We build uncrewed vehicles in our own small plant, and the next one is an autonomous tracked carrier for mines, farms and remote sites. It hauls stores by day and stands watch by night. It drives itself or takes orders by radio, and it must see ahead and behind. We'll build 60 a year, and our field crews will service them with hand tools.

It carries 600 kg on a railed deck with at least 2.4 x 1.2 m clear. A load may stand on four feet of 50 x 50 mm, at least 600 mm apart. Empty, the vehicle should weigh 350 kg. It has to fit a trailer box 3.2 m long, 1.85 m wide and 1.55 m high inside. Laden, I want 40 km/h on a hard road, short banks of 25 degrees, turns on the spot, and a 100 mm kerb at walking pace. A 300 mm stump must pass between the tracks. Give it 10 kW of drive power in total and a 74 V nominal battery, which suits our chargers. One charge should last 15 km laden on a hard road, or 20 hours on watch.

It works in dust and rain at up to 40 °C, so IP54, and what sits inside must stand shocks of 4 g. There has to be a stop button within reach on each side, and from 40 km/h it must halt within 15 m, laden, on dry ground. Two people should be able to lift out the battery, at 35 kg at most, without meeting live contacts. One person must be able to free a dead vehicle for towing.

# The design

**What the loads ask**

I expect the vehicle to come out near 400 kg, so I size it for 1,000 kg laden. On 25 degrees the slope pulls with 1,000 x 9.81 x sin 25° = 4.1 kN. Soft ground may add a tenth of the weight. Each track must then give about 2.5 kN. Turning on the spot asks for something similar.

The other hard cases are a kerb against the front of a belt, a stone jammed in a belt, and a full brake stop. Most joints are welded aluminium. Beside a weld, 6061 yields at about 110 MPa, not its usual 240 or more, and that figure governs the structure under single blows. Repeated loads crack such welds at far lower stresses. Their fatigue life must be worked out before release, first for the road arms' sleeves and the deck's bearers.

**Lifting the drive out of the stumps' way**

A sprocket of 24 teeth at 60 mm pitch has a pitch radius of 229 mm. If it ran at ground level, its axis would lie about 250 mm up. A motor with a 180 mm flange would then hang down to 160 mm, in the way of a 300 mm stump. So the sprocket sits high at the front, with its axis at 680 mm, and the motors lie across the hull above its floor.

The hull floor is 380 mm up, and the guard tubes in front of it reach down to 335 mm. Two 80 x 170 x 3 box beams under the hull's edges carry the wheels. They are lower, at 211 mm, but stand close beside the belts.

**Two motors, no steering gear**

Each belt has its own 5 kW motor, so the speed difference steers. One 10 kW motor would need a steering gearbox between the tracks. A 10:1 planetary reducer gives 21 x 10 x 0.97 = 204 N m rated and 679 N m peak at the sprocket. The bank asks 2.5 kN x 0.229 m = 570 N m, which the motor gives only for a short time. At 521 rpm the belt runs at 45 km/h, and the motor turns at 5,210 of its 5,500 rpm.

An 80 N m spring-applied brake on each motor's tail holds 800 N m at the sprocket. The drive shaft is 42CrMo4, turned and hobbed. Its inner neck, 36.5 mm outside and 25 mm inside, sees 107 MPa of shear at that torque.

The belt's middle lies 155 mm outside the wall. Two 6209 bearings, 106 mm apart, carry the overhang in a turned housing. At 10 kN of belt pull the outer bearing takes 10 x 151.5 / 106 = 14 kN. A 12 mm plate spreads this into two box braces between uprights, all with 4 mm walls. With 2 mm a belt recoil would bring this mount to an estimated 106 of 110 MPa; 4 mm gives at least 1.7 times the section, so about 62. The sprocket's toothed rings are routed polyethylene, and spacers carry the bolts' clamping force past the plastic.

**Keeping the belt on**

The idler slides in the rear of each beam, drawn back by an M16 screw. Full braking pulls the belt with 800 / 0.229 = 3.5 kN. A stack of 19 disc springs is set to 7.3 kN, or about 3.7 kN a strand, so braking should just fail to move it. The 4% to spare is less than such springs vary, so the nut must be set by each stack's measured force. A plain screw would hold the tension too, but a jammed stone would then load the cords and drive mount without limit. The stack gives another 18 mm before it lies flat.

**Wheels that lift**

Rigid rollers would put the laden vehicle on one or two wheels at every stone. All eight rollers therefore have sprung arms. The six road arms trail and lift 48 mm on polyurethane springs. Their welded sleeves are 54 mm outside. At 48 mm, a 30 mm step at full speed, laden, would take them to their yield; 54 mm gives 1.6 times the section, so about 69 of 110 MPa. The pivots sit 243 mm up, for at 240 such sleeves would cut into the beams' bottom walls.

The front arm must lead. A trailing arm of the same reach would need its pivot at the belt or beyond it. On a 100 mm kerb the push on the front roller points only 18 degrees above horizontal. With the pivot 39.5 mm above the roller's axis, this push lifts the arm, with a lever of 31 mm. With the road arms' 105 mm it would drive the arm down onto its stop.

The ten wheels are sand-cast A356 with moulded rubber tyres. At 120 to 360 a year of each kind, a pattern suits the ribbed drums, which need draft and even walls. Arms are milled from 6061 plate; pins and axles are turned from 42CrMo4.

**A thin hull on six frames**

The skin is 1.5 mm 5052, laser cut and welded to box-section frames every 480 mm. Doubling the floor and walls to 3 mm would add about 26 kg and still need members where the wheels hang. The frames' box sections are sawn 6061, which suits a welding jig at 60 a year.

The rack's rails are 90 mm tube. Their corners are too tight for a tube bender, so bought elbows are welded in.

Three hatches cover the bays. Each is a sandwich of 0.8 mm skin, 15 mm honeycomb and 0.5 mm back, at about 4.5 kg/m². A plain sheet of equal stiffness would be nearly 10 mm thick and weigh 26 kg/m².

**Power, stops and leads**

Four modules of 18.5 V and 56 Ah make 74 V and 4.1 kWh. Inverters, controls and battery sit on three folded sheets that pass through the hatches. Touch-safe plugs connect the battery, and its manager keeps the minus poles dead while the signal plug is out.

Stop buttons stand on opposite corners of the top rail. A safety relay removes the motors' torque and drops the brakes without software. For towing, a latching handle on the front wall opens both brakes by cable, and a switch keeps the drives dead until it is home.

The long power and signal leads lie in separate ducts along the floor. No lead enters a belt loop. A lidar and a camera look forward through the guard plate, and a second camera looks back.

**Building and servicing it**

The hull is welded, the seats for the arms' bushes are bored in line, and it is painted as one. Arms go in from the rear forward, swung open with their springs free. A jack raises each arm and its stop pin is tapped in, so nobody compresses a spring by hand. The drives come down the front hatch. The belts go on with the idlers forward. Electronics follow, and the battery goes in last.

**Check against the brief**

- Payload and deck: about 2.46 x 1.34 m clear inside the corner plates and the leads at the posts. The space is met. At rest the deck's bearers, with 3 mm walls, carry 600 kg at 44 of 110 MPa; rough ground with that load is to be tested. A jolt above 2.5 g (110 / 44) would bend them. Walls of 1.5 mm would save 6 kg, but stand at 80 MPa and bend above 1.4 g.
- Small feet: a foot on a hatch should bend it about 1 mm. Missed on the bare deck beside the hatches: 1.47 kN midway on the 161 mm between stringer and rail brings about 370 MPa, even if 210 mm of the 1.5 mm sheet share it, and 5052-H32 yields near 190. It needs stiffeners or a thicker sheet there. The plastic cups of the hatch grips are unproven. To be tested.
- Trailer: 2.90 x 1.65 x 1.40 m, in a box of 3.2 x 1.85 x 1.55 m. Met.
- Empty mass: about 413 kg estimated against 350. Missed. I see no cheap way to shed 63 kg: would the buyer accept this weight, and what the stronger front parts and deck edges will add to it?
- Speed: geared for 45 km/h. At 40 km/h, 10 kW pushes with about 0.9 kN, enough for a hard road only. To be tested.
- Bank: 570 x 1.013 = 577 of 679 N m at 1,013 kg laden, so the torque suffices for a short climb. Grip and balance are to be tested. With the laden centre of mass 1 m up, the vehicle would lean back about 5 degrees onto the rising rear of the belts, so high loads belong forward.
- Turn on the spot: about 500 N m a side estimated. To be tested.
- Kerb: missed on paper. A blow of 20 kN at 5 km/h may bring 220 MPa beside the front sleeve's weld. It also puts 10 kN on each 6205, above its static rating of 7.8 kN. The front rollers need larger bearings and hubs, and the sleeve and its hangers more than twice the strength at that weld (220 / 110); both add weight.
- Stump: 335 mm empty and about 10 mm less laden, over the middle 0.9 m. Met there on even ground; with all arms at full bump the guard dips just below 300 mm. Missed close beside the belts, where the beams reach down to 211 mm and the front hangers to 145 mm. Higher beams would mean new wheel mounts: would a passage 0.9 m wide, on even ground, do for the buyer?
- Power and voltage: 2 x 5 kW, 74 V. Met.
- Range: 80% of the charge, at 6% rolling drag and 90% drive efficiency, gives about 18 km. To be tested.
- Watch: 126 W with lamps, through a 90% converter, uses 80% of the charge in about 24 h. To be tested.
- IP54 and heat: seals and filter fans are fitted; at 40 °C the hull may reach 56 °C, which the ratings of cells and electronics must be checked against. To be tested.
- Shock: the battery case's mounting ends should yield near 5.5 g. To be tested.
- Stopping: the brakes give 7 m/s², so about 11 m with 0.2 s of delay. To be tested.
- Stop buttons: one on each side, 190 mm in from the belt's outer edge and 1.4 m up. Met.
- Battery: about 29 of 35 kg, two handles, touch-safe plugs. Mass and contacts are met. The lift itself, by handles 0.38 m below the deck, is still to be tried by two people.
- Towing: one handle frees both tracks. The hand force it needs is to be tested.
- Sight and control: a lidar and a camera look ahead, a camera looks behind, and a radio is fitted. Driving by itself is to be tested. So is the rear camera's sight at night: both lamps face forward, and a rear one may have to be added.
- Field service: arms, belts and electronics come off with hand tools and a jack. Missed for pressed bearings and axles, which need a workshop press. Each crew's kit would therefore need spare arms, idlers and drive housings with these already pressed in, and a screw puller for the hull's bushes: will the buyer stock them? A drive housing's screws also hold the reducer and motor, so these must be propped through the front hatch before the screws come out.

Two margins rest on estimated loads: the road arms' sleeves on a 30 mm step, and the drive mount in a belt recoil. Both get strain gauges on the first vehicle.

The model that follows doesn't have the stronger front rollers, front sleeves, hangers and deck edges yet. I won't release it until these are redrawn, the welds' fatigue life is worked out and the buyer has answered on weight, stumps and spares.

design.py (build123d, millimetres) builds the pieces and their assembly, and ends with product, the parts list, where each made piece names the folder of its shop programs. Its other words: bodies: what moves as one, the first standing still; joins: how the copies of a body hold; joints: a tree, each at 0 in the pose drawn; stops: copies that meet at the end of a range; couples: gears, screws, belts and cables; rolls: how it runs on the floor; springs: their two ends; cables: drawn only; order: each copy with the way it comes from, and how far; show: about six seconds of the product at work; along: threaded on before the wire is fixed; carries: the load of its use; yearly: how many are made in a year; spec: the ratings, loads, sizes and flows of such a product; drives: what moves each axis; tools: tool points with their payload. Part 1 of 4:

FILE: design.py
"""Uncrewed tracked carrier for 600 kg: welded aluminium hull and rack, two electric track drives.

The front (guard, lamps, sprockets) is at -x, the left side at -y. Side is -1 for left and 1 for right.
"""
import functools
import math

from build123d import *


# ---- the whole
LENGTH, WIDTH, HEIGHT = 2900, 1650, 1400
CLEARANCE = 380  # under the hull
PAYLOAD_KG = 600
SIDES = {-1: "left", 1: "right"}
WELD_GAP = 0.2  # a hole is so much wider than what is welded into it
PLAY = 0.2  # end float of pins and slides
RUNNING, PRESSED = 0.04, 0.06  # off and onto a shaft's diameter
BEARING_GRIP = 0.01  # k5 seats
KEY_GRIP = 0.03  # a shaft's keyway is P9, so much narrower than its key

COARSE = {5: 0.8, 8: 1.25, 10: 1.5, 12: 1.75, 16: 2}  # ISO 261 pitches
TAP_DRILLS = {5: 4.2, 8: 6.8, 10: 8.5, 12: 10.2, 16: 14}
GROOVES = {25: (23.9, 1.3), 30: (28.6, 1.6), 32: (30.3, 1.6), 40: (37.5, 1.85)}  # DIN 471: diameter and width, by the shaft's diameter

# ---- rack and guard
RAIL_D, RAIL_WALL, RAIL_BEND = 90, 1.5, 90
RAIL_X, RAIL_Y = (LENGTH - RAIL_D) / 2, 745
RAIL_LOW, RAIL_TOP = 1005, HEIGHT - RAIL_D / 2
SIDE_RAIL_L, END_RAIL_L = 2 * (RAIL_X - RAIL_BEND), 2 * (RAIL_Y - RAIL_BEND)
POST_D, POST_WALL, POST_XS = 60, 2, (-925, 965)
DECK_RAIL_WALL = 2.5  # of the lower side rails, on which the posts stand
CORNER_PLATE, CORNER_PLATE_T = 130, 3  # in the top loop's corners, for stop buttons and aerials
CORNER_AT = [rail - (RAIL_D + CORNER_PLATE) / 2 for rail in (RAIL_X, RAIL_Y)]
# Their leads lie in clips behind rails and posts, and pass deck and stringers in slit grommets, whose holes let a plug through
CLIP_BORE, CLIP_D, CLIP_W, CLIP_ARM, CLIP_T = 6, 10.6, 12, 11.5, 1.6  # the arm runs from the screw to the lead
RAIL_CLIP_XS, POST_CLIP_SPAN = (1050, 1210), 140
WIRE_HOLE, WIRE_Y = 20, 686
GUARD_D, GUARD_WALL, GUARD_BEND, GUARD_Y = 45, 2.5, 90, 160
GUARD_PATH = [(-1422, RAIL_LOW - 20), (-1422, 455), (-1295, CLEARANCE - GUARD_D / 2), (-1170, CLEARANCE - GUARD_D / 2)]
GUARD_PLATE_H, GUARD_PLATE_Z, GUARD_PLATE_T = 325, 605, 2
# Lidar and camera look through the guard plate from a channel behind it
SENSOR_Z, SENSOR_BRACKET, SENSOR_PLAY = 710, (96, 52, 240), 2  # the channel's width, depth and length
LAMP_X, LAMP_Y, LAMP_Z = GUARD_PATH[0][0] + GUARD_D / 2, 300, 893
BRACKET_IN, BRACKET_OUT, BRACKET_T, BRACKET_DROP = 150, 100, 3, 50
BRACKET_TOP = RAIL_LOW - math.sqrt((RAIL_D / 2) ** 2 - (RAIL_X + LAMP_X) ** 2) - LAMP_Z

# ---- hull: a thin skin on six ring frames
HULL_Y, SKIN, FLOOR_T = 550, 1.5, 1.5
INSIDE, FLOOR_TOP = HULL_Y - SKIN, CLEARANCE + FLOOR_T
BOX_W, BOX_H, BOX_WALL = 40, 60, 1.5
LIGHT_BOX = 25  # square section of the tray rails
MEMBER_WALL = 2  # of the floor members, which carry the wheels' overhang
MOUNT_WALL = 4  # of the braces and uprights that carry the sprockets' overhang, and a belt's recoil
BEARER_WALL = 3  # of the deck bearers, which carry the payload through jolts of 2.5 g
BAY = 480
FRAME_XS = [BAY * (k - 2.5) for k in range(6)]
BAY_XS = [x + BAY / 2 for x in FRAME_XS[:-1]]
BAY_CLEAR, HULL_X = BAY - BOX_W, FRAME_XS[-1] + BOX_W / 2
MEMBER_TOP, HULL_TOP, DECK_Z = FLOOR_TOP + BOX_H, RAIL_LOW - BOX_H / 2, RAIL_LOW + BOX_H / 2
DRAINS = [(x, 0) for x in BAY_XS]  # the floor members close each bay

# ---- deck and hatches
DECK_T = 1.5
HATCH_T, CORE_T, HATCH_BACK_T = 0.8, 15, 0.5  # each hatch is a bonded sandwich: skin, honeycomb, back
GASKET_T, GASKET_W, GASKET_EDGE = 3, 11, 1  # its edge lies so far from the opening's
DECK_INSET = math.sqrt((RAIL_D / 2) ** 2 - (BOX_H / 2) ** 2) + 0.05  # from the rail's middle to the deck's edge
OPENING = (370, 950)
HATCH, HATCH_XS = (950, 1030), (FRAME_XS[1], FRAME_XS[3])
HATCH_SCREW_X, HATCH_SCREW_Y, HATCH_HOLE = 445, 495, 7.5
HATCH_SCREWS = [(i * HATCH_SCREW_X / 5, j * HATCH_SCREW_Y / 5) for i in range(-5, 6, 2) for j in range(-5, 6, 2) if 5 in (abs(i), abs(j))]
REAR_HATCH_X, REAR_HATCH_L = BAY_XS[-1], HATCH[0] - BAY
STRIP_W, STRIP_L = 15, 900  # a hatch lies on one over each bearer
HATCH_STRIPS, REAR_HATCH_STRIPS = ([(way * (length - STRIP_W) / 2, 0) for way in ways] for length, ways in ((HATCH[0], (-1, 0, 1)), (REAR_HATCH_L, (-1, 1))))
REAR_HATCH_SCREWS = [(i * (HATCH_SCREW_X - BAY / 2), j * HATCH_SCREW_Y / 5) for i in (-1, 0, 1) for j in range(-5, 6, 2) if i or abs(j) == 5]
GRIP, HATCH_GRIPS, REAR_HATCH_GRIPS = (50, 120, 28), [(-BAY / 2, 0), (BAY / 2, 0)], [(0, -320), (0, 320)]
SCUPPER, SCUPPER_XS, SCUPPER_Y = (80, 30), [-1270, -1080, *BAY_XS[1:-1], 1080, 1270], 500  # half of each slot lies in the deck's edge
LASHING_Y = 630
RIVET_NUTS = {5: (7, 10, 1.5, 17, 5, 15), 6: (9, 13, 2, 19, 6, 17), 10: (13, 19, 2.5, 28.5, 10.5, 25.5)}  # hole, head, its thickness with the seal, length; from and to which depth it is tapped
NUT_HEAD_T = RIVET_NUTS[6][2]
HATCH_TOP = NUT_HEAD_T + HATCH_BACK_T + CORE_T + HATCH_T  # over the deck
CLIP_RISE = RIVET_NUTS[5][2] + CLIP_D / 2  # of a lead over its tube
# From a top rail's underside inward, so that the lead comes straight to its post
CLIP_SLANT = math.degrees(math.asin((POST_D / 2 + CLIP_RISE) / math.hypot(RAIL_D / 2 + CLIP_RISE, CLIP_ARM)) + math.atan2(CLIP_ARM, RAIL_D / 2 + CLIP_RISE))

# ---- beams under the hull's edges
BEAM_W, BEAM_H, BEAM_WALL, BEAM_X = 80, 170, 3, 1218  # its length fits the router's table
BEAM_Y, BEAM_Z, BEAM_IN = HULL_Y - BEAM_W / 2, FLOOR_TOP - BEAM_H / 2, HULL_Y - BEAM_W
SEAM = BEAM_WALL - math.sqrt(BEAM_WALL ** 2 - (BEAM_WALL - SKIN) ** 2)  # floor and side walls reach so far onto the beams' round corners
TIE_L, TIE_H, TIE_LAP, TIE_T = 45, 55, 20, 3  # from a beam's inner web up the side of each floor member
TIES = [(x + way * BOX_W / 2, way) for x in FRAME_XS for way in (-1, 1)][1:-1]
THROUGH_Y = BEAM_IN - 3  # where the pieces that are welded through a beam begin
BEAM_DRAIN, BEAM_DRAIN_XS = 16, (-1190, -400, 400, 1020, 1182)  # at both ends, and under the idler's slide
FRONT_CAP_T, FRONT_CAP_FLOOR, FRONT_CAP_EDGE = 22, 3, 6
CAP_T, CAP_SPIGOT, CAP_POCKET, CAP_POCKET_AT, CAP_FLOOR = 12, 24, (62, 80), 10, 2
BORE_W, BORE_H = BEAM_W - 2 * BEAM_WALL, BEAM_H - 2 * BEAM_WALL
BORE_PLAY_W, BORE_PLAY_H = 0.6, 1.2  # on each side of what goes into the raw bore of the welded beam
CAP_W, CAP_H = BORE_W - 2 * BORE_PLAY_W, BORE_H - 2 * BORE_PLAY_H  # of the spigot
CAP_SCREW, CAP_SCREW_IN, CAP_SCREW_Z, CAP_THREAD, CAP_PILOT = 8, 13, 62, 15, 19
EYE_D, EYE_DROP, TENSION_HOLE = 16, 52, 17.5

# ---- belt: 60 pitch
BELT_W, PITCH, CARCASS, TREAD, LUG_H, HORN_H = 240, 60, 8, 18, 12, 18
TRACK_Y, RUN_Z = (WIDTH - BELT_W) / 2, CARCASS + TREAD
LUG_ROOT, LUG_TIP, HORN_IN, LUG_IN, LUG_OUT = 28, 18, 44, 52, 76
BLOCK_L, BLOCK_W, BLOCK_PITCHES = 220, 10, 5
BARS_A_BLOCK, BAR_W, BAR_SWEEP = 3, 20, 85

# ---- sprocket
SPROCKET_X, SPROCKET_Z, SPROCKET_TURN = -925, 680, 105
TEETH = 24
SPROCKET_R = TEETH * PITCH / (2 * math.pi) - CARCASS / 2
RING_T, RING_BORE, RING_OUT, LOBE_D, TOOTH_PLAY = 20, 330, 74, 54, 1
DISC_D, DISC_T, BOLT_CIRCLE, BOLT_HOLE = 365, 2, 275, 16.5
SPIDER_T, SPIDER_D, SPIDER_CIRCLE, SPIDER_SCREW = 12, 124, 92, 10
SPACER_D, SPACER_L, RING_HOLE = 32, RING_OUT - SPIDER_T / 2, 24  # each spacer's spigot runs through its ring
RING_WASHER = (17, 50, 3)

# ---- drive line, with z outward from the hull's side
SHAFT_D, SHAFT_BORE, SHAFT_BORE_L, SHAFT_COLLAR, SHAFT_IN, SHAFT_OUT = 45, 25, 200, 53, -68, 219
MAIN_BEARING = (SHAFT_D, 85, 19)  # 6209
MAIN_SEAT = MAIN_BEARING[1] - 0.02  # M7: the aluminium housing grows more than the rings
MAIN_BEARING_ZS, SHAFT_COLLAR_Z = (-6, 100), -11
SPLINE_MODULE, SPLINE_TEETH, SPLINE_ANGLE, SPLINE_PLAY = 1.25, 32, 20, 0.05  # ISO 53 teeth, as in the reducer's output: 21 MPa on the flanks at 800 N m
SPLINE_D, SPLINE_TIP, SPLINE_BORE, SPLINE_ROOT = (SPLINE_MODULE * (SPLINE_TEETH + k) for k in (2.4, 2, -1.6, -2.5))  # the hub's root, the shaft's tip, the hub's tip, the shaft's root
SPLINE_L, NECK_D, NECK_L = 36, 36.5, 18  # the hob runs out in the neck
NECK_ZS = (SHAFT_IN + SPLINE_L, SHAFT_OUT - SPLINE_L - NECK_L)
HOUSING_D, HOUSING_L, HOUSING_FLANGE, HOUSING_FLANGE_T, HOUSING_CIRCLE = 99, 133, 170, 12, 145
SPIGOT_D, SPIGOT_L, HOUSING_SHOULDER, HOUSING_HOLE = 110, 18, 77, 11
WALL_PLAY = 5  # the side wall's holes are so much wider: the drive plate alone locates the housing
MAIN_GROOVE, MAIN_GROOVE_Z = (88.5, 3.15), MAIN_BEARING_ZS[1] + MAIN_BEARING[2] + 0.1  # DIN 472, 85 x 3
MAIN_SEAL, MAIN_SEAL_Z = (60, 85, 8), 124
HUB_D, HUB_FLANGE, HUB_FLANGE_T = 58, 114, 12
HUB_START = MAIN_BEARING_ZS[1] + MAIN_BEARING[2]
HUB_FACE, HUB_END = TRACK_Y - HULL_Y - SPIDER_T / 2, SHAFT_OUT + 2
END_WASHER_T = TRACK_Y + RING_OUT - HULL_Y - HUB_END
END_TAP, END_THREAD, END_PILOT = 16, 34, 42  # the thread in each shaft's end, its depth, and that of its drilled hole
DRIVE_PLATE_H, DRIVE_PLATE_T, DRIVE_WAIST, DRIVE_HORN = 200, 12, 220, 18  # from the waist round the housing, four horns run out along the braces
DRIVE_LIP, DRIVE_LIP_T = 12, 6  # the edges that are welded
DRIVE_Y = INSIDE - DRIVE_PLATE_T
RATIO, REDUCER_L, MOTOR_L, BRAKE_L = 10, 160, 170, 62
MOTOR_FLANGE, MOTOR_FLANGE_T, MOTOR_CIRCLE, MOTOR_PILOT, MOTOR_D = 180, 14, 205, 130, 164
MOTOR_SHAFT, MOTOR_NOSE, MOTOR_TAIL, MOTOR_KEY, MOTOR_KEY_ZS = 28, 45, 25, (8, 7, 25), (-26, MOTOR_L + 23)
PHASE_ZS, THERMISTOR_Z, PHASE_X = (50, 80, 110), 136, 120
BRAKE_D, BRAKE_CIRCLE, ENCODER_SPAN = 160, 140, 84
LEVER_R, LEVER_Z, LEVER_T, LEVER_PIN, LEVER_SWING = 155, 22, 8, 6, 10  # the brake's hand release
ENCODER_RING, ENCODER_RING_Z, ENCODER_FLAT, SET_SCREW = (12, 32, 13), 4, 5.5, (4, 10)  # its set screw bears on a flat

# ---- wheels: tyre radius, drum radius, tyre seat's radius, face's distance from the belt's middle, ribs, their top, the rim's wall, the face's
# Each drum clears the guide horns by 5 or more. The idler's tyre stands out behind its face as far as the belt runs
ROLLER, FRONT_ROLLER, IDLER = (112, 89, 101, 72, 5, 10, 4, 4), (118, 95, 108, 72, 10, 32, 5, 4), (220, 167, 210, 55, 7, 10, 4, 5)
TYRE_W, TYRE_EDGE = 76, 5
# z runs inward from the belt's middle
CAST_WALL, RIB_T, RIB_FILLET, DRAFT, PLUG_D, PLUG_BOSS = 4, 3.5, 2, 1.1, 12, 16
RIB_END, RIB_RAMP, RIB_LAND, RIB_TIP = 32, 45, 6, 3.1  # toward the rim each rib rises, to bear it under the tyre's whole width; a thinner tip wouldn't fill
WHEEL_END, WHEEL_HUB, WHEEL_RELIEF, WHEEL_LIP, HUB_FLOOR = 41, 63, 45, 2, 6
WHEEL_BEARING, BEARING_GAP, SPACER_PLAY = (25, 52, 15), 29, 0.2  # 6205
WHEEL_SEAT = WHEEL_BEARING[1] - 0.02  # N7: the outer rings turn under the load
BEARING_END = BEARING_GAP / 2 + WHEEL_BEARING[2]
BORE_GROOVE, BORE_GROOVE_Z = (55, 2.15), BEARING_END + 0.1  # DIN 472, 52 x 2
AXLE_GROOVE, AXLE_TIP = GROOVES[WHEEL_BEARING[0]], -35
WHEEL_SEAL = (35, 52, 7)
AXLE_SHOULDER, AXLE_BORE, IDLER_BORE_L = 31, (22, 80), 120

# ---- roller arms
ARM_T, ARM_Y = 40, 590  # arms and axles lie within the belt's width
ARM_OPEN = 14  # without its stop pin an arm swings so far down, and its spring comes free
ARM_WINDOW = [(120, -56, 21), (146, -76, 14)]  # two circles, which leave two bars of 13 in a road arm
ARM_HOLE, ARM_HOLE_AT = 22, 37  # lightens its tail, so far from the pivot
HANGER_T, HANGER_L, HANGER_LAP, HANGER_NOSE, HANGER_CORNER = 5, 240, 60, 38, 10  # one on each web of a beam carries the front arm's sleeve
HANGER_Y = THROUGH_Y - HANGER_T  # where the pieces that are welded through the hangers begin
SLEEVE_HEAD, SLEEVE_SHOULDER = 66, HULL_Y + HANGER_T - HANGER_Y
STOP_D, STOP_NOSE, STOP_BORE, STOP_SLEEVE, STOP_PLAY = 25, 28, 20, 38, 0.6  # the play takes up the welding's errors
STOP_GRIP, STOP_SEAT_L = 0.02, 15  # a light drive fit behind the pin's shoulder
STOP_SLEEVE_L = ARM_Y - 2 - HANGER_Y
STOP_CLIP_Z = ARM_Y + ARM_T - HANGER_Y + PLAY
BRIDGE_T, BRIDGE_RIM, BRIDGE_Y = 6, 6, ARM_Y - 13  # its weld stays clear of the sleeves' ends
BUFFER_D, BUFFER_L = 38, 38  # on the front stop pins
SPRING_BORE, SPRING_PLATE_T = 18, 5
SPRING_SCREW, PAD_THREAD, PAD_PILOT = 10, 19, 25  # a button head holds each plate, and centres the spring on it
SPRING_Y = ARM_Y + ARM_T / 2
STRUT_W, STRUT_H, STRUT_WALL = 60, 40, 4  # box section of the spring seats
SEAT_END, SEAT_HOLE, SEAT_HOLE_AT = SPRING_Y + 36, SPRING_SCREW + 0.5, SPRING_Y - THROUGH_Y
PIVOT_HEAD_T = 4


class RoadArm:
    """Trails. Empty, the vehicle stands on these arms' rebound stops; laden, it sinks 10 of the 48 that the rollers can rise."""
    way, reach, drop, swing = 1, 185, 105, 14
    seat, seat_boss = 30, 27  # for the axle
    pivot, pivot_boss, pivot_bore, pivot_head = 30, 27, 22, 37
    bush, sleeve, sleeve_y = (pivot, 34, 16, 42, 2), 54, THROUGH_Y  # the bush's bore, outside, length, flange and its thickness
    stop, stop_r, stop_angle, tail = STOP_NOSE, 70, 158, 23
    spring_d, spring_l, spring_at, pad, plate = 50, 74, 90, -12, 72  # the spring's fitted length; the pad's height over the pivot


class FrontArm:
    """Leads, from a pivot that hangs under the beam: so every step that the belt's front can meet lifts it, away from its stop."""
    way, reach, swing = -1, 225, 10
    seat, seat_boss = 32, 29
    pivot, pivot_boss, pivot_bore, pivot_head = 40, 35, 28, 47
    bush, sleeve, sleeve_y = (pivot, 44, 26, 53, 2), 56, HANGER_Y
    drop = BEAM_Z - (BEAM_H + sleeve) / 2 - RUN_Z - FRONT_ROLLER[0]
    stop, stop_r, stop_angle, tail = BUFFER_D, 90, 140, 28
    spring_d, spring_l, spring_at, pad, plate = 63, 85, 115, 4, 80  # at full bump the spring swells to 78


# x and z of each roller, and its arm
# A tight belt turns only on a wheel, so the first roller stands forward and down, in the belt's front corner
ROLLER_PITCH = 265
ROLLERS = [(-895, RUN_Z + FRONT_ROLLER[0], FrontArm)] + [(-85 + k * ROLLER_PITCH, RUN_Z + ROLLER[0], RoadArm) for k in range(3)]

# ---- idler slide, with x from the idler's axis
IDLER_X, IDLER_Z, SLIDE = 1015, BEAM_Z, (-45, 25)
SLIDER_FRONT, SLIDER_REAR, SLIDER_W, SLIDER_H, SLIDER_BOSS, SLIDER_WALL = 120, 153, 62, 130, 30, 12
WINDOW_X, WINDOW_H, WINDOW_R = SLIDER_REAR - SLIDER_WALL, 82, 10  # the window ends at the rear wall
IDLER_SEAT, IDLER_SEAT_L = WHEEL_SEAL[0], 52
GUIDE_L, GUIDE_H, GUIDE_LIP = 40, (CAP_H - SLIDER_H) / 2, 11
GUIDE_XS, GUIDE_SCREW, GUIDE_SINK, GUIDE_THREAD, GUIDE_PILOT = (GUIDE_L / 2 - SLIDER_FRONT, SLIDER_REAR - GUIDE_L / 2), 8, (14, 9), 17, 21
GUIDE_SPACER = (8.2, 11, 7)  # each screw clamps this, not the plastic
# A cover on each side of the block closes the beam's slot, with a felt frame that wipes the web.
COVER, COVER_T, WIPER_W, WIPER_T = (196, 90), 1, 8, 6
COVER_SCREW, COVER_SCREWS, COVER_THREAD, COVER_PILOT = 5, [(18, -28), (18, 28)], 11, 14
# The stack is 89.3 high when free and 57 when flat. Seven turns of the nut on a snug belt set it to 7.3 kN, 3.7 a strand:
# the brake's 800 N m pull 3.5. Beyond that the idler can give 18, which frees 36 of belt.
DISC_SPRING, DISC_COUNT, STACK_H = (20.4, 60, 3), 19, 75.3
RECOIL = STACK_H - DISC_COUNT * DISC_SPRING[2]
STACK_SLEEVE = (16.5, 20, 94, 26, 2)  # bore, outside, length, flange, its thickness
THRUST_PLATE, SLEEVE_SLOT = (WINDOW_H - 2, 30, 8), STACK_SLEEVE[1] + 1
TENSION_D, TENSION_L, WASHER_T = 16, 240, 3
ROLLER_SHOULDER, IDLER_END = TRACK_Y - ARM_Y - ARM_T, TRACK_Y - BEAM_Y - SLIDER_W / 2 + IDLER_SEAT_L  # on the axles

# 95 pitches with the idler as drawn; its slide gives 89 less or 49 more. Behind the last roller the belt rises 5 degrees to the idler
BELT_PATH = [(SPROCKET_X, SPROCKET_Z, SPROCKET_R), (*ROLLERS[0][:2], FRONT_ROLLER[0]), (*ROLLERS[-1][:2], ROLLER[0]), (IDLER_X, IDLER_Z, IDLER[0])]

# ---- side plates
PLATE_Y, PLATE_T, TRIM_W, TRIM_T = 803, 2, 8, 1.5
PLATE_CORNERS = [(-548, 303, 94), (674, 377, 168), (-600, 634, 119)]
PLATE_BOLTS, PLATE_HOLE = [(x, 283) for x in (-413, 33, 583)], 15
PLATE_PLUGS = [(303, 533, 50), (458, 505, 45), (531, 499, 32)]  # x, z, hole
PLATE_RIBS, PLATE_RIB_W, PLATE_RIB_T = [(478, 125), (340, 90), (240, 80)], 30, 12  # from each bolt: length, direction
STANDOFF_D, STANDOFF_BORE, STANDOFF_TAP, STANDOFF_THREAD, STANDOFF_PILOT = 30, (22, 250), 12, 28, 35

# ---- a stay from the front rib to the hull holds each side plate's upper corner off the sprocket
STAY_D, STAY_AT, STAY_BORE, STAY_TAP, STAY_THREAD, STAY_PILOT, STAY_HOLE = 20, 420, (14, 160), 8, 20, 26, 10.5  # it stands so far from the rib's bolt
STAY_L = PLATE_Y - 1 - HULL_Y
STAY_BRACKET, STAY_BRACKET_L, STAY_WASHER = (40, 40, 3), 70, (8.4, 24, 2)  # a channel inside the side wall, welded to an upright

# ---- electrics
TRAY_W, TRAY_L, TRAY_T, TRAY_LIP, TRAY_BEND = 330, 750, 1.5, 28, 2.5
TRAY_RAIL_Y, TRAY_SCREW_X = 345, 150
TRAY_SCREWS = [(x, y) for x in (-TRAY_SCREW_X, TRAY_SCREW_X) for y in (-TRAY_RAIL_Y, TRAY_RAIL_Y)]
TRAY_Z = MEMBER_TOP + NUT_HEAD_T
DUCT_W, DUCT_H, DUCT_WALL, DUCT_Y, DUCT_GAP = 100, 25, 1, 434, 10
DUCT_WINDOW, DUCT_PITCH, DUCT_WINDOWS = (70, 76, 10), 88, 5  # width, length and corner radius
DUCTS = [(side, k) for side in SIDES for k in range(side < 0, len(BAY_XS))]  # side and bay; no lead runs along the front bay's left
CASE_L, CASE_H, CASE_T, CASE_FLANGE, CASE_LIP, LID_T = 660, 165, 2, 24, 16, 1  # floor and walls run on as a low channel to the tray screws
LID_L, LID_H, LID_NOTCH = CASE_L + 9, CASE_H - 1, (5, CASE_LIP - 1)  # its corners clear that channel's lips
HANDLE_W, HANDLE_H, HANDLE_FOOT = 20, 50, 5
LINER, LINER_T = (TRAY_W - 2 * CASE_FLANGE - 6, CASE_L - 10), 1
HANDLE_SPAN, HANDLE_Y = 300, 250
CLINCH_HOLE, LID_SCREWS = 6.4, [(x * HANDLE_SPAN / 2, y * HANDLE_Y) for x in (-1, 1) for y in (-1, 1)]
MODULE_PITCH, POLE_X, POLE_H, LINK_W, LINK_T = 136, 110, 10, 26, 3
BOARD, BOARD_T, BOARD_HOLE, BOARD_AT, BOARD_LIFT = (170, 100), 1.6, 3.2, (0, 100), 10
BOARD_HOLES = [(x * (BOARD[0] / 2 - 5), y * (BOARD[1] / 2 - 5)) for x in (-1, 1) for y in (-1, 1)] + [(0, -28), (0, 28)]
BOARD_PLUGS = {"supply": (-62, -42), "stop": (-30, -42), "computer": (12, -42), "bms": (37, -42), "inverters": (62, -42),
               "left brake": (-56, 42), "right brake": (-28, 42), "contactor": (0, 42), "left lamp": (28, 42), "right lamp": (56, 42), "fans": (-74, 16)}
STUD_H, SOCKET_H, PLUG_H = 16, 12, 10.5
# Bought units: length, width, height; tapped M5 holes in the base; studs; sockets; tail through the wall
UNITS = {
    "Inverter": ((220, 150, 62), [(x, y) for x in (-95, 95) for y in (-60, 60)], [(-85, -45), (-85, 0), (-85, 45), (85, -30), (85, 30)], [(-30, 0), (0, 0), (30, 0), (57, 0)], 0),
    "Contactor": ((84, 62, 72), [(-34, 0), (34, 0)], [(-16, -8), (16, -8)], [(0, 18), (24, 18)], 0),
    "Bus bar": ((170, 32, 28), [(-70, 0), (70, 0)], [(x, 0) for x in (-60, -20, 20, 60)], [], 0),
    "Brake chopper": ((170, 60, 45), [(-70, 0), (70, 0)], [(x, -14) for x in (-60, -20, 20, 60)], [(0, 16)], 0),
    "Brake resistor": ((400, 110, 60), [(x, y) for x in (-180, 180) for y in (-40, 40)], [], [], 24),
    "Branch fuses": ((90, 50, 30), [(-37, 0), (37, 0)], [(16, -12), (16, 12), (-30, 12)], [], 0),
    "Converter": ((190, 100, 45), [(-80, 0), (80, 0)], [(-75, -25), (-75, 25)], [(70, 0)], 0),
    "Computer": ((220, 150, 60), [(x, y) for x in (-95, 95) for y in (-60, 60)], [], [(x, 58) for x in (-90, -54, -18, 18, 54, 90)], 0),
    "Radio": ((130, 90, 35), [(-50, 0), (50, 0)], [], [(-45, 28), (45, 28)], 0),
    "Navigation unit": ((80, 60, 28), [(-28, 0), (28, 0)], [], [(-22, 12), (22, 12)], 0),
    "Stop controller": ((130, 60, 50), [(-55, 0), (55, 0)], [], [(x, 15) for x in (40, 0, -40)] + [(x, -15) for x in (45, 15, -15, -45)], 0),
    "Cell module": ((270, 132, 125), [(-100, 0), (100, 0)], [], [(0, 0)], 0),
    "Main fuse": ((110, 44, 36), [(-45, 0), (45, 0)], [(32, 0), (-32, 0)], [], 0),
    "Battery manager": ((190, 50, 30), [(-80, 0), (80, 0)], [(78, 0), (-78, 0)], [(-45, 0), (-15, 0), (25, 0)], 0),
    "Lidar": ((130, 70, 65), [(-50, 0), (50, 0)], [], [], 16),
    "Camera": ((70, 60, 40), [(-26, 0), (26, 0)], [], [], 16),
    "Lamp": ((220, 122, 22), [(-80, 0), (80, 0)], [], [], 16),
    "Filter fan": ((150, 150, 14), [(x, y) for x in (-62, 62) for y in (-62, 62)], [], [], 118),
    "Air outlet": ((150, 150, 14), [(x, y) for x in (-62, 62) for y in (-62, 62)], [], [], 118),
    "Isolator": ((96, 72, 14), [(-39, 0), (39, 0)], [], [], 56),
    "Charge socket": ((84, 60, 14), [(-33, 0), (33, 0)], [], [], 40),
    "Release base": ((150, 50, 14), [(-62, 0), (62, 0)], [], [], 24),
}
UNIT_THREAD, TAIL_L, FAN_PLUG = 11, 30, (0, -52)
RELEASE_PIVOT, RELEASE_L, RELEASE_BAR, RELEASE_PIN, RELEASE_SWING = (-30, 0, 30), 190, (20, 14), 8, 60
SWITCH_D, SWITCH_L, SWITCH_AT, SWITCH_GAP = 18, 60, 110, 2  # the release switch stands under the handle, and senses it only when it is home
# What each sheet carries: unit, x, y, turn
CARRIED = {
    "Power tray": [("Inverter", 0, -225, 0), ("Inverter", 0, 225, 0), ("Contactor", 90, -50, 0), ("Bus bar", -60, 0, 90), ("Bus bar", 10, 0, 90), ("Branch fuses", 90, 45, 0),
                   ("Brake chopper", -120, 0, 90)],
    "Control tray": [("Converter", 0, -245, 0), ("Computer", 0, -90, 0), ("Radio", -70, 255, 0), ("Navigation unit", 90, 255, 0), ("Stop controller", -125, 100, 90)],
    "Battery case": [("Cell module", 0, (k - 1.5) * MODULE_PITCH, 180 * (k % 2)) for k in range(4)] + [("Main fuse", 0, -300, 0), ("Battery manager", 0, 300, 0)],
    "Front wall": [("Release base", -350, 760, 0)] + [("Filter fan", side * 300, 620, 0) for side in SIDES],
    "Sensor bracket": [("Lidar", 0, -45, 90), ("Camera", 0, 75, 90)],
    "Rear wall": [("Camera", 0, 880, 0), ("Isolator", -280, 640, 0), ("Charge socket", 280, 640, 0), ("Brake resistor", 0, 510, 0)] + [("Air outlet", side * 350, 780, 0) for side in SIDES],
    "Lamp bracket": [("Lamp", 0, 0, 0)],
}
LINKS = [(POLE_X * x, MODULE_PITCH * y) for x, y in ((-1, -1), (1, 0), (-1, 1))]
MAIN_LEAD, MOTOR_LEAD, CHARGE_LEAD, SIGNAL_LEAD, THIN_LEAD, COAX_LEAD = 14, 10, 8, 6, 4, 3
CASE_SOCKETS = [(-300, 100), (300, 100), (300, 140)]  # y and height in the case's front wall: plus, minus, and CAN with the charging return
CASE_THREAD, CASE_HOLE, CASE_COLLAR, CASE_BARREL, CASE_PLUG = 25, 25.3, (33, 4), 14, (34, 50)  # a socket's barrel stands out so far on both sides
WIRE_GROMMET = (7, 26, 23, 2)  # bore, flange, the lip that is pushed through, their thickness
STOP_HOLE, STOP_DEEP, M20_HOLE, STEM_L = 22.3, 48, 20.3, 12
BRAKE_SOCKET, ENCODER_SOCKET = (BRAKE_D / 2 + SOCKET_H, 44), (32 + SOCKET_H, 14)  # from the axis, and along it


# ======== sketches and places that many pieces use

UP = (Align.CENTER, Align.CENTER, Align.MIN)
DOWN = (Align.CENTER, Align.CENTER, Align.MAX)
FROM_X = (Align.MIN, Align.CENTER)


def polar(r, angle, x=0, y=0):
    return x + r * math.cos(math.radians(angle)), y + r * math.sin(math.radians(angle))


def ring_of(circle, count, first=0):
    return [polar(circle / 2, first + 360 * k / count) for k in range(count)]


def half_section(*corners):
    """Half section of a round piece from (diameter, z) corners. A third figure chamfers the corner, or rounds it if negative."""
    with BuildSketch(Plane.XZ) as section:
        Polygon(*[(c[0] / 2, c[1]) for c in corners], align=None)
        for d, z, size in (c for c in corners if len(c) == 3):
            corner = section.vertices().sort_by_distance((d / 2, z, 0))[0]
            chamfer(corner, size) if size > 0 else fillet(corner, -size)
    return section.sketch


def tangents(circles):
    """For circles (x, y, r) in anticlockwise order: the angles at which a line wrapped round them meets and leaves each. A negative r is a hollow."""
    leave = [math.degrees(math.atan2(b[1] - a[1], b[0] - a[0]) - math.acos((a[2] - b[2]) / math.dist(a[:2], b[:2]))) for a, b in zip(circles, circles[1:] + circles[:1])]
    return [(start, start + ((end - start) % 360 if c[2] > 0 else -((start - end) % 360))) for c, start, end in zip(circles, leave[-1:] + leave, leave)]


def wrapped(circles, outside=0):
    """The face inside that line, grown by outside."""
    arcs = [[polar(r + outside, a, x, y) for a in (start, (start + end) / 2, end)] for (x, y, r), (start, end) in zip(circles, tangents(circles))]
    with BuildSketch() as face:
        with BuildLine():
            for arc, following in zip(arcs, arcs[1:] + arcs[:1]):
                ThreePointArc(*arc)
                Line(arc[2], following[0])
        make_face()
    return face.sketch


def box_section(w, h, wall):
    with BuildSketch(Plane.YZ) as section:
        RectangleRounded(w, h, wall)
        Rectangle(w - 2 * wall, h - 2 * wall, mode=Mode.SUBTRACT)
    return section.sketch


def tube_section(d, wall, plane=Plane.YZ):
    with BuildSketch(plane) as section:
        Circle(d / 2)
        Circle(d / 2 - wall, mode=Mode.SUBTRACT)
    return section.sketch


def drilled(holes):
    """Round holes (x, y, d) as one sketch."""
    with BuildSketch() as sketch:
        for x, y, d in holes:
            with Locations((x, y)):
                Circle(d / 2)
    return sketch.sketch


def key_seat(d, key, deep, z):
    """The outline of a DIN 6885 keyway on the +x side of a shaft, at the keyway's floor."""
    with BuildSketch(Plane.YZ.offset(d / 2 - deep)) as seat:
        with Locations((0, z)):
            SlotOverall(key[2], key[0] - KEY_GRIP, rotation=90)
    return seat.sketch


def keyed_bore(d, key, high, z=0):
    with BuildSketch(Plane.XY.offset(z)) as bore:
        Circle(d / 2)
        Rectangle(d / 2 + high, key[0], align=FROM_X)
    return bore.sketch


def spline_flank(outer, inner, play):
    """Root, middle and tip of an involute flank, as radius and angle from the middle of its tooth, which is thicker by play."""
    pitch, pressure = SPLINE_MODULE * SPLINE_TEETH / 2, math.radians(SPLINE_ANGLE)
    foot = (math.pi * SPLINE_MODULE / 2 + play) / (2 * pitch) + math.tan(pressure) - pressure
    return [(r, math.degrees(foot - math.tan(a) + a)) for r in (inner / 2, (inner + outer) / 4, outer / 2) for a in [math.acos(min(1, pitch * math.cos(pressure) / r))]]


def spline(outer, inner, play, z=0):
    flank, step = spline_flank(outer, inner, play), 360 / SPLINE_TEETH
    with BuildSketch(Plane.XY.offset(z)) as section:
        with BuildLine():
            for at in (k * step for k in range(SPLINE_TEETH)):
                rising, falling = ([polar(r, at + way * angle) for r, angle in flank] for way in (-1, 1))
                ThreePointArc(*rising)
                ThreePointArc(rising[-1], polar(outer / 2, at), falling[-1])
                ThreePointArc(*falling)
                ThreePointArc(falling[0], polar(inner / 2, at + step / 2), polar(inner / 2, at + step - flank[0][1]))
        make_face()
    return section.sketch


def tapped_end(z, way, depth, d=END_TAP, thread=END_THREAD, pilot=None):
    """Corners of a tapped hole in a shaft's end at z, from the drill's point to the mouth."""
    pilot = pilot or TAP_DRILLS[d]
    return [(0, z + way * (depth + pilot / 2 * math.tan(math.radians(20)))), (pilot, z + way * depth), (pilot, z + way * thread), (d, z + way * thread), (d, z)]


def frame(origin, x_dir, z_dir):
    return Plane(origin, x_dir=x_dir, z_dir=z_dir).location


def outward(side, x, z, y):
    return frame((x, side * y, z), (1, 0, 0), (0, side, 0))


def inward(side, x, z, y):
    return frame((x, side * y, z), (1, 0, 0), (0, -side, 0))


def upright(side, y, thickness=0):
    """For a plate drawn as seen from the left, whose inner face lies y from the middle."""
    return frame((0, side * y + thickness * (side > 0), 0), (1, 0, 0), (0, -1, 0))


def on_arm(roller, u, v):
    """x, z of a point that lies u along and v above an arm's pivot."""
    x, z, arm = roller
    return x + arm.way * (u - arm.reach), z + arm.drop + v


def arm_place(side, roller):
    x, z = on_arm(roller, 0, 0)
    return frame((x, side * SPRING_Y, z), (roller[2].way, 0, 0), (0, -roller[2].way, 0))


def stop_at(roller):
    return on_arm(roller, *polar(roller[2].stop_r, roller[2].stop_angle))


def over_pad(roller, rise):
    """x, z of a point on a spring's axis."""
    return on_arm(roller, roller[2].spring_at, roller[2].pad + rise)


def spring_room(arm):
    return arm.spring_l + 2 * SPRING_PLATE_T


def seat_at(roller):
    return over_pad(roller, spring_room(roller[2]) + STRUT_H / 2)


def sleeve_length(arm):
    return ARM_Y - PLAY - arm.bush[4] - arm.sleeve_y


def pivot_clip(arm):
    """From the arm's outer face to the pin's circlip."""
    return ARM_Y + ARM_T - arm.sleeve_y + arm.bush[4] + PLAY


def unit_holes(sheet):
    """Screw and cable holes for the units that a sheet carries."""
    holes = []
    for name, x, y, turn in CARRIED[sheet]:
        holes += [(x + spot.X, y + spot.Y, 5.5) for spot in (Vector(*p).rotate(Axis.Z, turn) for p in UNITS[name][1])]
        holes += [(x, y, UNITS[name][4] + 1)] if UNITS[name][4] else []
    return holes


SLIDER_LUGS = [frame((x, way * SLIDER_H / 2, 0), (1, 0, 0), (0, way, 0)) for way in (-1, 1) for x in GUIDE_XS]
COVER_TAPS = [frame((x, y, way * SLIDER_W / 2), (1, 0, 0), (0, 0, way)) for way in (-1, 1) for x, y in COVER_SCREWS]
# Holes for the clips' rivet nuts, on the left top rail and a post; z points out of each
RAIL_CLIPS = [Pos(end * x, 0, 0) * Rot(180 + CLIP_SLANT, 0, 0) * Pos(0, 0, RAIL_D / 2) for end in (-1, 1) for x in RAIL_CLIP_XS]
POST_CLIPS = [Pos(way * POST_CLIP_SPAN / 2, 0, POST_D / 2) for way in (1, -1)]
WIRE_XS = (BAY_XS[0], BAY_XS[-1])
GLAND_SPOTS = [(side * LAMP_Y, LAMP_Z) for side in SIDES] + [(y, SENSOR_Z) for _, _, y, _ in CARRIED["Sensor bracket"]]  # y, z in the front wall
SWITCH_SPOT = polar(SWITCH_AT, 0, *CARRIED["Front wall"][0][1:3])
STAY_SPOT, STAY_BRACKET_X = polar(STAY_AT, PLATE_RIBS[0][1], *PLATE_BOLTS[0]), FRAME_XS[1] + (BOX_W + STAY_BRACKET_L) / 2
LEVER_PINS = [frame((0, way * (BRAKE_D / 2 + 6), LEVER_Z), (1, 0, 0), (0, way, 0)) for way in (-1, 1)]
CASE_OPENINGS = [frame((-TRAY_W / 2, y, z), (0, 1, 0), (-1, 0, 0)) for y, z in CASE_SOCKETS]
BEAM_SLEEVES = [(x, z - BEAM_Z) for x, z in (on_arm(roller, 0, 0) for roller in ROLLERS[1:])]
BEAM_STOPS = [(x, z - BEAM_Z) for x, z in map(stop_at, ROLLERS)]
BEAM_STANDOFFS = [(x, z - BEAM_Z) for x, z in PLATE_BOLTS]
BEAM_SCREWS = [(BEAM_X - CAP_SCREW_IN, z) for z in (-CAP_SCREW_Z, CAP_SCREW_Z)]


# ======== rack and guard

def rail_tube(length, wall=RAIL_WALL, clips=()):
    with BuildPart() as tube:
        extrude(tube_section(RAIL_D, wall), length / 2, both=True)
        for place in clips:
            with Locations(place):
                Hole(RIVET_NUTS[5][0] / 2, 2 * wall)
    return tube.part


def make_side_rail():
    return rail_tube(SIDE_RAIL_L, clips=RAIL_CLIPS)


def make_deck_rail():
    """Its wall bears 250 N m at each post's foot; a load that leans on the top loop at 0.35 g asks 110."""
    return rail_tube(SIDE_RAIL_L, DECK_RAIL_WALL)


def make_end_rail():
    return rail_tube(END_RAIL_L)


def make_rail_elbow():
    """The corners are too tight for a tube bender: butt-weld elbows, ground flush"""
    with BuildPart() as elbow:
        revolve(tube_section(RAIL_D, RAIL_WALL, Plane.XZ.shift_origin((RAIL_BEND, 0, 0))), Axis.Z, 90)
    return elbow.part


def make_corner_plate():
    with BuildPart() as plate:
        with BuildSketch() as outline:
            Rectangle(CORNER_PLATE, CORNER_PLATE)
            for way, r in ((1, RAIL_BEND - RAIL_D / 2), (-1, CORNER_PLATE / 2)):
                fillet(outline.vertices().sort_by_distance((way * CORNER_PLATE, way * CORNER_PLATE, 0))[0], r)
        extrude(amount=CORNER_PLATE_T)
        Hole(STOP_HOLE / 2)
    return plate.part


def notched(section, span):
    """A tube between two rails that lie span apart, notched to fit them."""
    with BuildPart() as tube:
        extrude(section, span / 2 - 20, both=True)
        with Locations((-span / 2, 0, 0), (span / 2, 0, 0)):
            Cylinder(RAIL_D / 2, RAIL_D, rotation=(90, 0, 0), mode=Mode.SUBTRACT)
    return tube.part


def make_post():
    with BuildPart() as post:
        add(notched(tube_section(POST_D, POST_WALL), RAIL_TOP - RAIL_LOW))
        with Locations(*POST_CLIPS):
            Hole(RIVET_NUTS[5][0] / 2, 2 * POST_WALL)
    return post.part


def make_guard_tube():
    with BuildPart() as guard:
        with BuildLine():
            FilletPolyline(*GUARD_PATH, radius=GUARD_BEND)
        sweep(tube_section(GUARD_D, GUARD_WALL, Plane(GUARD_PATH[0], z_dir=(0, -1, 0))))
        with Locations((-RAIL_X, RAIL_LOW)):
            Cylinder(RAIL_D / 2, RAIL_D, mode=Mode.SUBTRACT)
    return guard.part


def make_guard_plate():
    with BuildPart() as plate:
        with BuildSketch():
            RectangleRounded(2 * GUARD_Y - GUARD_D, GUARD_PLATE_H, 4)
            for name, _, y, _ in CARRIED["Sensor bracket"]:
                with Locations((y, SENSOR_Z - GUARD_PLATE_Z)):
                    RectangleRounded(*[size + 2 * SENSOR_PLAY for size in UNITS[name][0][:2]], 8, mode=Mode.SUBTRACT)
        extrude(amount=GUARD_PLATE_T)
    return plate.part


def make_sensor_bracket():
    """Its legs are welded to the guard plate's back; the sensors go in through the plate."""
    wide, deep, length = SENSOR_BRACKET
    with BuildPart() as bracket:
        extrude(channel(wide, deep, SKIN, 0), length / 2, both=True)
        extrude(drilled(unit_holes("Sensor bracket")), SKIN, mode=Mode.SUBTRACT)
    return bracket.part


def make_lamp_bracket():
    """Welded to the rail above and to the guard tube beside it; the right one is turned over."""
    with BuildPart() as bracket:
        with BuildSketch() as outline:
            with Locations((-BRACKET_IN, BRACKET_TOP)):
                Rectangle(BRACKET_IN + BRACKET_OUT, BRACKET_TOP + BRACKET_DROP, align=(Align.MIN, Align.MAX))
            fillet(outline.vertices().group_by(Axis.Y)[0], 10)
        extrude(amount=BRACKET_T)
        extrude(drilled(unit_holes("Lamp bracket")), BRACKET_T, mode=Mode.SUBTRACT)
    return bracket.part


# ======== hull and deck

def make_floor():
    """Lies between the beams, so that floor members and side walls are welded straight to these."""
    with BuildPart() as floor:
        with BuildSketch():
            Rectangle(2 * (HULL_X + SKIN), 2 * (BEAM_IN + SEAM))
            with Locations(*[(x + way * TIE_L / 2, side * BEAM_IN) for x, way in TIES for side in SIDES]):
                Rectangle(TIE_L + WELD_GAP, 2 * TIE_T + WELD_GAP, mode=Mode.SUBTRACT)
        extrude(amount=FLOOR_T)
        with Locations(*DRAINS):
            Hole(M20_HOLE / 2)
    return floor.part

def make_beam_tie():
    """The overhung wheels pull the beam's inner web down; the ties hang it on the floor members."""
    with BuildPart() as tie:
        with BuildSketch():
            Polygon((0, -TIE_LAP), (TIE_L, -TIE_LAP), (TIE_L, 5), (10, TIE_H), (0, TIE_H), align=None)
        extrude(amount=TIE_T)
    return tie.part


def drive_holes(x=0, y=0, play=0):
    return [(x, y, SPIGOT_D + 0.4 + play)] + [(x + u, y + v, HOUSING_HOLE + play) for u, v in ring_of(HOUSING_CIRCLE, 6)]


def make_side_wall():
    with BuildPart() as wall:
        with BuildSketch():
            with Locations((0, FLOOR_TOP - SEAM)):
                Rectangle(2 * HULL_X, HULL_TOP - FLOOR_TOP + SEAM, align=(Align.CENTER, Align.MIN))
        extrude(amount=SKIN)
        extrude(drilled([*drive_holes(SPROCKET_X, SPROCKET_Z, WALL_PLAY), (*STAY_SPOT, STAY_HOLE)]), SKIN, mode=Mode.SUBTRACT)
    return wall.part


def end_wall(holes):
    with BuildPart() as wall:
        with Locations((0, FLOOR_TOP)):
            Box(2 * HULL_Y, HULL_TOP - FLOOR_TOP + BOX_H / 2, SKIN, align=(Align.CENTER, Align.MIN, Align.MIN))
        extrude(drilled(holes), SKIN, mode=Mode.SUBTRACT)
    return wall.part


def make_front_wall():
    return end_wall(unit_holes("Front wall") + [(-y, z, M20_HOLE) for y, z in GLAND_SPOTS] + [(*SWITCH_SPOT, SWITCH_D + 0.3)])


def make_rear_wall():
    return end_wall(unit_holes("Rear wall"))


def make_floor_member():
    with BuildPart() as member:
        extrude(box_section(BOX_W, BOX_H, MEMBER_WALL), INSIDE, both=True)
    return member.part


def make_upright(wall=BOX_WALL):
    with BuildPart() as post:
        extrude(box_section(BOX_W, BOX_W, wall), (HULL_TOP - MEMBER_TOP) / 2, both=True)
    return post.part


def make_drive_upright():
    return make_upright(MOUNT_WALL)


def make_stringer(wall=BOX_WALL):
    with BuildPart() as stringer:
        extrude(box_section(BOX_W, BOX_H, wall), BAY_CLEAR / 2, both=True)
    return stringer.part


def make_drive_brace():
    return make_stringer(MOUNT_WALL)


def make_end_stringer():
    """Lets the lead from a corner plate into the hull, high over the belt."""
    with BuildPart() as stringer:
        add(make_stringer())
        Cylinder(WIRE_HOLE / 2, BOX_W, rotation=(90, 0, 0), mode=Mode.SUBTRACT)
    return stringer.part


def make_stay_bracket():
    wide, high, wall = STAY_BRACKET
    with BuildPart() as bracket:
        with BuildSketch(Plane.YZ):
            Rectangle(wide, high, align=(Align.CENTER, Align.MIN))
            with Locations((0, wall)):
                Rectangle(wide - 2 * wall, high, align=(Align.CENTER, Align.MIN), mode=Mode.SUBTRACT)
        extrude(amount=STAY_BRACKET_L / 2, both=True)
        with Locations((STAY_SPOT[0] - STAY_BRACKET_X, 0, 0)):
            Hole(STAY_HOLE / 2)
    return bracket.part


def make_tray_rail():
    with BuildPart() as rail:
        extrude(box_section(LIGHT_BOX, LIGHT_BOX, BOX_WALL), BAY_CLEAR / 2, both=True)
        with Locations((-TRAY_SCREW_X, 0, LIGHT_BOX / 2), (TRAY_SCREW_X, 0, LIGHT_BOX / 2)):
            Hole(RIVET_NUTS[6][0] / 2, 2 * BOX_WALL)
    return rail.part


def make_deck_bearer():
    with BuildPart() as bearer:
        add(notched(box_section(BOX_W, BOX_H, BEARER_WALL), 2 * RAIL_Y))
        with Locations((-LASHING_Y, 0, BOX_H / 2), (LASHING_Y, 0, BOX_H / 2)):
            Hole(RIVET_NUTS[10][0] / 2, 2 * BEARER_WALL)
    return bearer.part


def make_cable_duct():
    """One a bay; they meet on the floor members, with a gap that drains them. The leads are tied to the rungs between its windows."""
    with BuildPart() as duct:
        extrude(channel(DUCT_W, DUCT_H, DUCT_WALL, 0), (BAY - DUCT_GAP) / 2, both=True)
        with BuildSketch():
            with GridLocations(0, DUCT_PITCH, 1, DUCT_WINDOWS):
                RectangleRounded(*DUCT_WINDOW)
        extrude(amount=DUCT_WALL, mode=Mode.SUBTRACT)
    return duct.part


def drive_plate_blank():
    with BuildPart() as blank:
        with BuildSketch():
            with Locations((BAY_XS[0] - SPROCKET_X, 0)):
                Rectangle(BAY_CLEAR, DRIVE_PLATE_H)
            with GridLocations(DRIVE_WAIST + BAY, 0, 2, 1):
                SlotOverall(BAY, DRIVE_PLATE_H - 2 * DRIVE_HORN, mode=Mode.SUBTRACT)
        extrude(amount=DRIVE_PLATE_T)
        extrude(drilled(drive_holes()), DRIVE_PLATE_T, mode=Mode.SUBTRACT)
    return blank.part


def make_drive_plate():
    """Leads the belt's pull on the overhung sprocket into the braces; z runs inward from the side wall. Its edges are stepped down to suit the braces' thin wall."""
    with BuildPart() as plate:
        add(drive_plate_blank())
        with Locations((0, 0, DRIVE_LIP_T)), GridLocations(0, DRIVE_PLATE_H, 1, 2):
            Box(2 * BAY, 2 * DRIVE_LIP, DRIVE_PLATE_T, align=UP, mode=Mode.SUBTRACT)
    return plate.part


def deck_nuts():
    return [(at + x, y) for at in HATCH_XS for x, y in HATCH_SCREWS] + [(REAR_HATCH_X + x, y) for x, y in REAR_HATCH_SCREWS]


def make_deck():
    """Rain runs off through the scuppers, outside the hull."""
    half_x, half_y = RAIL_X - DECK_INSET, RAIL_Y - DECK_INSET
    holes = [(*at, RIVET_NUTS[6][0]) for at in deck_nuts()] + [(x, side * LASHING_Y, RIVET_NUTS[10][0]) for x in FRAME_XS for side in SIDES]
    holes += [(x, side * WIRE_Y, WIRE_HOLE) for x in WIRE_XS for side in SIDES]
    with BuildPart() as deck:
        with BuildSketch():
            RectangleRounded(2 * half_x, 2 * half_y, RAIL_BEND - DECK_INSET)
            with Locations(*[(x, 0) for x in BAY_XS]):
                RectangleRounded(*OPENING, 20, mode=Mode.SUBTRACT)
            with Locations(*[(x, side * half_y) for x in SCUPPER_XS for side in SIDES]):
                SlotOverall(*SCUPPER, mode=Mode.SUBTRACT)
            with GridLocations(2 * half_x, 2 * SCUPPER_Y, 2, 2):
                SlotOverall(*SCUPPER, rotation=90, mode=Mode.SUBTRACT)
        extrude(amount=DECK_T)
        extrude(drilled(holes), DECK_T, mode=Mode.SUBTRACT)
    return deck.part


def hatch_layer(thickness, rear=False):
    length, screws, grips = (REAR_HATCH_L, REAR_HATCH_SCREWS, REAR_HATCH_GRIPS) if rear else (HATCH[0], HATCH_SCREWS, HATCH_GRIPS)
    with BuildPart() as layer:
        with BuildSketch():
            RectangleRounded(length, HATCH[1], 20)
            with Locations(*grips):
                RectangleRounded(GRIP[0] + 2 * PLAY, GRIP[1] + 2 * PLAY, 6, mode=Mode.SUBTRACT)
        extrude(amount=thickness)
        with Locations(*screws):
            Hole(HATCH_HOLE / 2)
    return layer.part


def make_hatch():
    """With core and back it spans from bearer to bearer: a quarter of the payload on a foot of 50 x 50 bends it by 1, at 70 MPa."""
    return hatch_layer(HATCH_T)


def make_rear_hatch():
    return hatch_layer(HATCH_T, rear=True)


def make_hatch_back():
    return hatch_layer(HATCH_BACK_T)


def make_rear_hatch_back():
    return hatch_layer(HATCH_BACK_T, rear=True)


def make_hatch_strip():
    with BuildPart() as strip:
        Box(STRIP_W, STRIP_L, NUT_HEAD_T, align=UP)
    return strip.part


def gasket(bays):
    """Soft closed-cell foam, inside the row of screws. Strips and rivet nuts' heads stop the hatch at 33% squeeze."""
    length, width = (bays - 1) * BAY + OPENING[0] + 2 * GASKET_EDGE, OPENING[1] + 2 * GASKET_EDGE
    with BuildPart() as foam:
        with BuildSketch():
            RectangleRounded(length + 2 * GASKET_W, width + 2 * GASKET_W, 20 + GASKET_W)
            RectangleRounded(length, width, 20, mode=Mode.SUBTRACT)
        extrude(amount=GASKET_T)
    return foam.part


def make_hatch_gasket():
    return gasket(2)


def make_rear_gasket():
    return gasket(1)


# ======== beams and what is welded to them

def beam_windows():
    """Openings for the spring seats and the idler's slot, as seen from the left."""
    with BuildSketch() as windows:
        with Locations(*[(x, z - BEAM_Z) for x, z in map(seat_at, ROLLERS)]):
            RectangleRounded(STRUT_W + WELD_GAP, STRUT_H + WELD_GAP, STRUT_WALL)
        with Locations((IDLER_X + sum(SLIDE) / 2, IDLER_Z - BEAM_Z)):
            SlotOverall(SLIDE[1] - SLIDE[0] + IDLER_SEAT, IDLER_SEAT + 3 * BORE_PLAY_H)
    return windows.sketch


def make_beam():
    with BuildPart() as beam:
        extrude(box_section(BEAM_W, BEAM_H, BEAM_WALL), BEAM_X, both=True)
        with BuildSketch(Plane.XZ):
            add(beam_windows())
            for spots, d in ((BEAM_SLEEVES, RoadArm.sleeve + WELD_GAP), (BEAM_STOPS, STOP_SLEEVE + WELD_GAP), (BEAM_STANDOFFS, STANDOFF_D + WELD_GAP), (BEAM_SCREWS, CAP_SCREW + 1)):
                with Locations(*spots):
                    Circle(d / 2)
        extrude(amount=BEAM_W, both=True, mode=Mode.SUBTRACT)
        with Locations(*[(x, 0, BEAM_WALL - BEAM_H / 2) for x in BEAM_DRAIN_XS]):
            Hole(BEAM_DRAIN / 2, 2 * BEAM_WALL)
    return beam.part


def front_cap_pocket():
    with BuildSketch() as pocket:
        RectangleRounded(BORE_W, BORE_H, 10)
    return pocket.sketch


def make_front_cap():
    """Stands out before the hull, with its upright edges rounded; hollow from behind"""
    with BuildPart() as cap:
        Box(BEAM_W, BEAM_H, FRONT_CAP_T, align=UP)
        fillet(cap.edges().filter_by(Axis.Y).group_by(Axis.Z)[-1], FRONT_CAP_EDGE)
        extrude(cap_outlines()[0], FRONT_CAP_T, mode=Mode.INTERSECT)
        extrude(front_cap_pocket(), FRONT_CAP_T - FRONT_CAP_FLOOR, mode=Mode.SUBTRACT)
    return cap.part


def make_pivot_hanger():
    """Welded all round onto a web, which it spares the front roller's blows; drawn as seen from the left."""
    (x, z), low, r = on_arm(ROLLERS[0], 0, 0), BEAM_Z - BEAM_H / 2, HANGER_CORNER
    corners = [(x + way * (HANGER_L / 2 - r), low + rise, r) for way, rise in ((1, r), (1, HANGER_LAP - r), (-1, HANGER_LAP - r), (-1, r))]
    with BuildPart() as hanger:
        extrude(wrapped([(x, z, HANGER_NOSE), *corners]), HANGER_T)
        extrude(drilled([(x, z, FrontArm.sleeve + WELD_GAP), (*stop_at(ROLLERS[0]), STOP_SLEEVE + WELD_GAP)]), HANGER_T, mode=Mode.SUBTRACT)
    return hanger.part


def cap_outlines():
    with BuildSketch() as flange:
        RectangleRounded(BEAM_W, BEAM_H, BEAM_WALL)
    with BuildSketch() as spigot:
        RectangleRounded(CAP_W, CAP_H, BEAM_WALL)
    with BuildSketch(Plane.XY.offset(CAP_FLOOR)) as pocket:
        with Locations((0, CAP_POCKET_AT)):
            RectangleRounded(*CAP_POCKET, 10)
    return flange.sketch, spigot.sketch, pocket.sketch


def make_rear_cap():
    """Plugs the beam, and takes the tension screw's thrust and a tow eye."""
    flange, spigot, pocket = cap_outlines()
    with BuildPart() as cap:
        extrude(flange, -CAP_T)
        extrude(spigot, CAP_SPIGOT)
        chamfer(cap.faces().sort_by(Axis.Z)[-1].edges(), 1)
        extrude(pocket, CAP_SPIGOT, mode=Mode.SUBTRACT)
        with Locations((0, IDLER_Z - BEAM_Z)):
            Hole(TENSION_HOLE / 2)
        with Locations((0, -EYE_DROP)):
            Hole(EYE_D / 2)
        for way in (-1, 1):
            with Locations(*[frame((way * CAP_W / 2, y, CAP_SCREW_IN), (0, 1, 0), (way, 0, 0)) for _, y in BEAM_SCREWS]):
                Cylinder(CAP_SCREW / 2, CAP_THREAD, align=DOWN, mode=Mode.SUBTRACT)
                Cylinder(TAP_DRILLS[CAP_SCREW] / 2, CAP_PILOT, align=DOWN, mode=Mode.SUBTRACT)
    return cap.part


def welded_sleeve(bore, outer, length, head=0):
    outer_end = [(outer, SLEEVE_SHOULDER), (head, SLEEVE_SHOULDER), (head, length, 0.5)] if head else [(outer, length, 0.5)]
    with BuildPart() as sleeve:
        revolve(half_section((bore, 0, 1), (outer, 0, 0.5), *outer_end, (bore, length, 1)))
    return sleeve.part


def make_pivot_sleeve():
    return welded_sleeve(RoadArm.bush[1], RoadArm.sleeve, sleeve_length(RoadArm))


def make_front_sleeve():
    """Thicker where it stands out of the outer hanger, for there its bush takes twice the roller's load."""
    return welded_sleeve(FrontArm.bush[1], FrontArm.sleeve, sleeve_length(FrontArm), SLEEVE_HEAD)


def make_stop_sleeve():
    return welded_sleeve(STOP_D, STOP_SLEEVE, STOP_SLEEVE_L)


def make_sleeve_bridge():
    """Welded over the free ends of a pivot sleeve and its stop sleeve, which the road arm pushes opposite ways at both ends of its travel; drawn as seen from the left."""
    holes = [(0, 0, RoadArm.sleeve + WELD_GAP), (*polar(RoadArm.stop_r, RoadArm.stop_angle), STOP_SLEEVE + WELD_GAP)]
    with BuildPart() as bridge:
        extrude(wrapped([(x, z, d / 2 + BRIDGE_RIM) for x, z, d in holes]), BRIDGE_T)
        extrude(drilled(holes), BRIDGE_T, mode=Mode.SUBTRACT)
    return bridge.part


def drill_point(d, depth):
    """Corners of a hole that is drilled from z = 0, from its point to its mouth."""
    return [(0, depth + d / 2 * math.tan(math.radians(20))), (d, depth), (d, 0)]
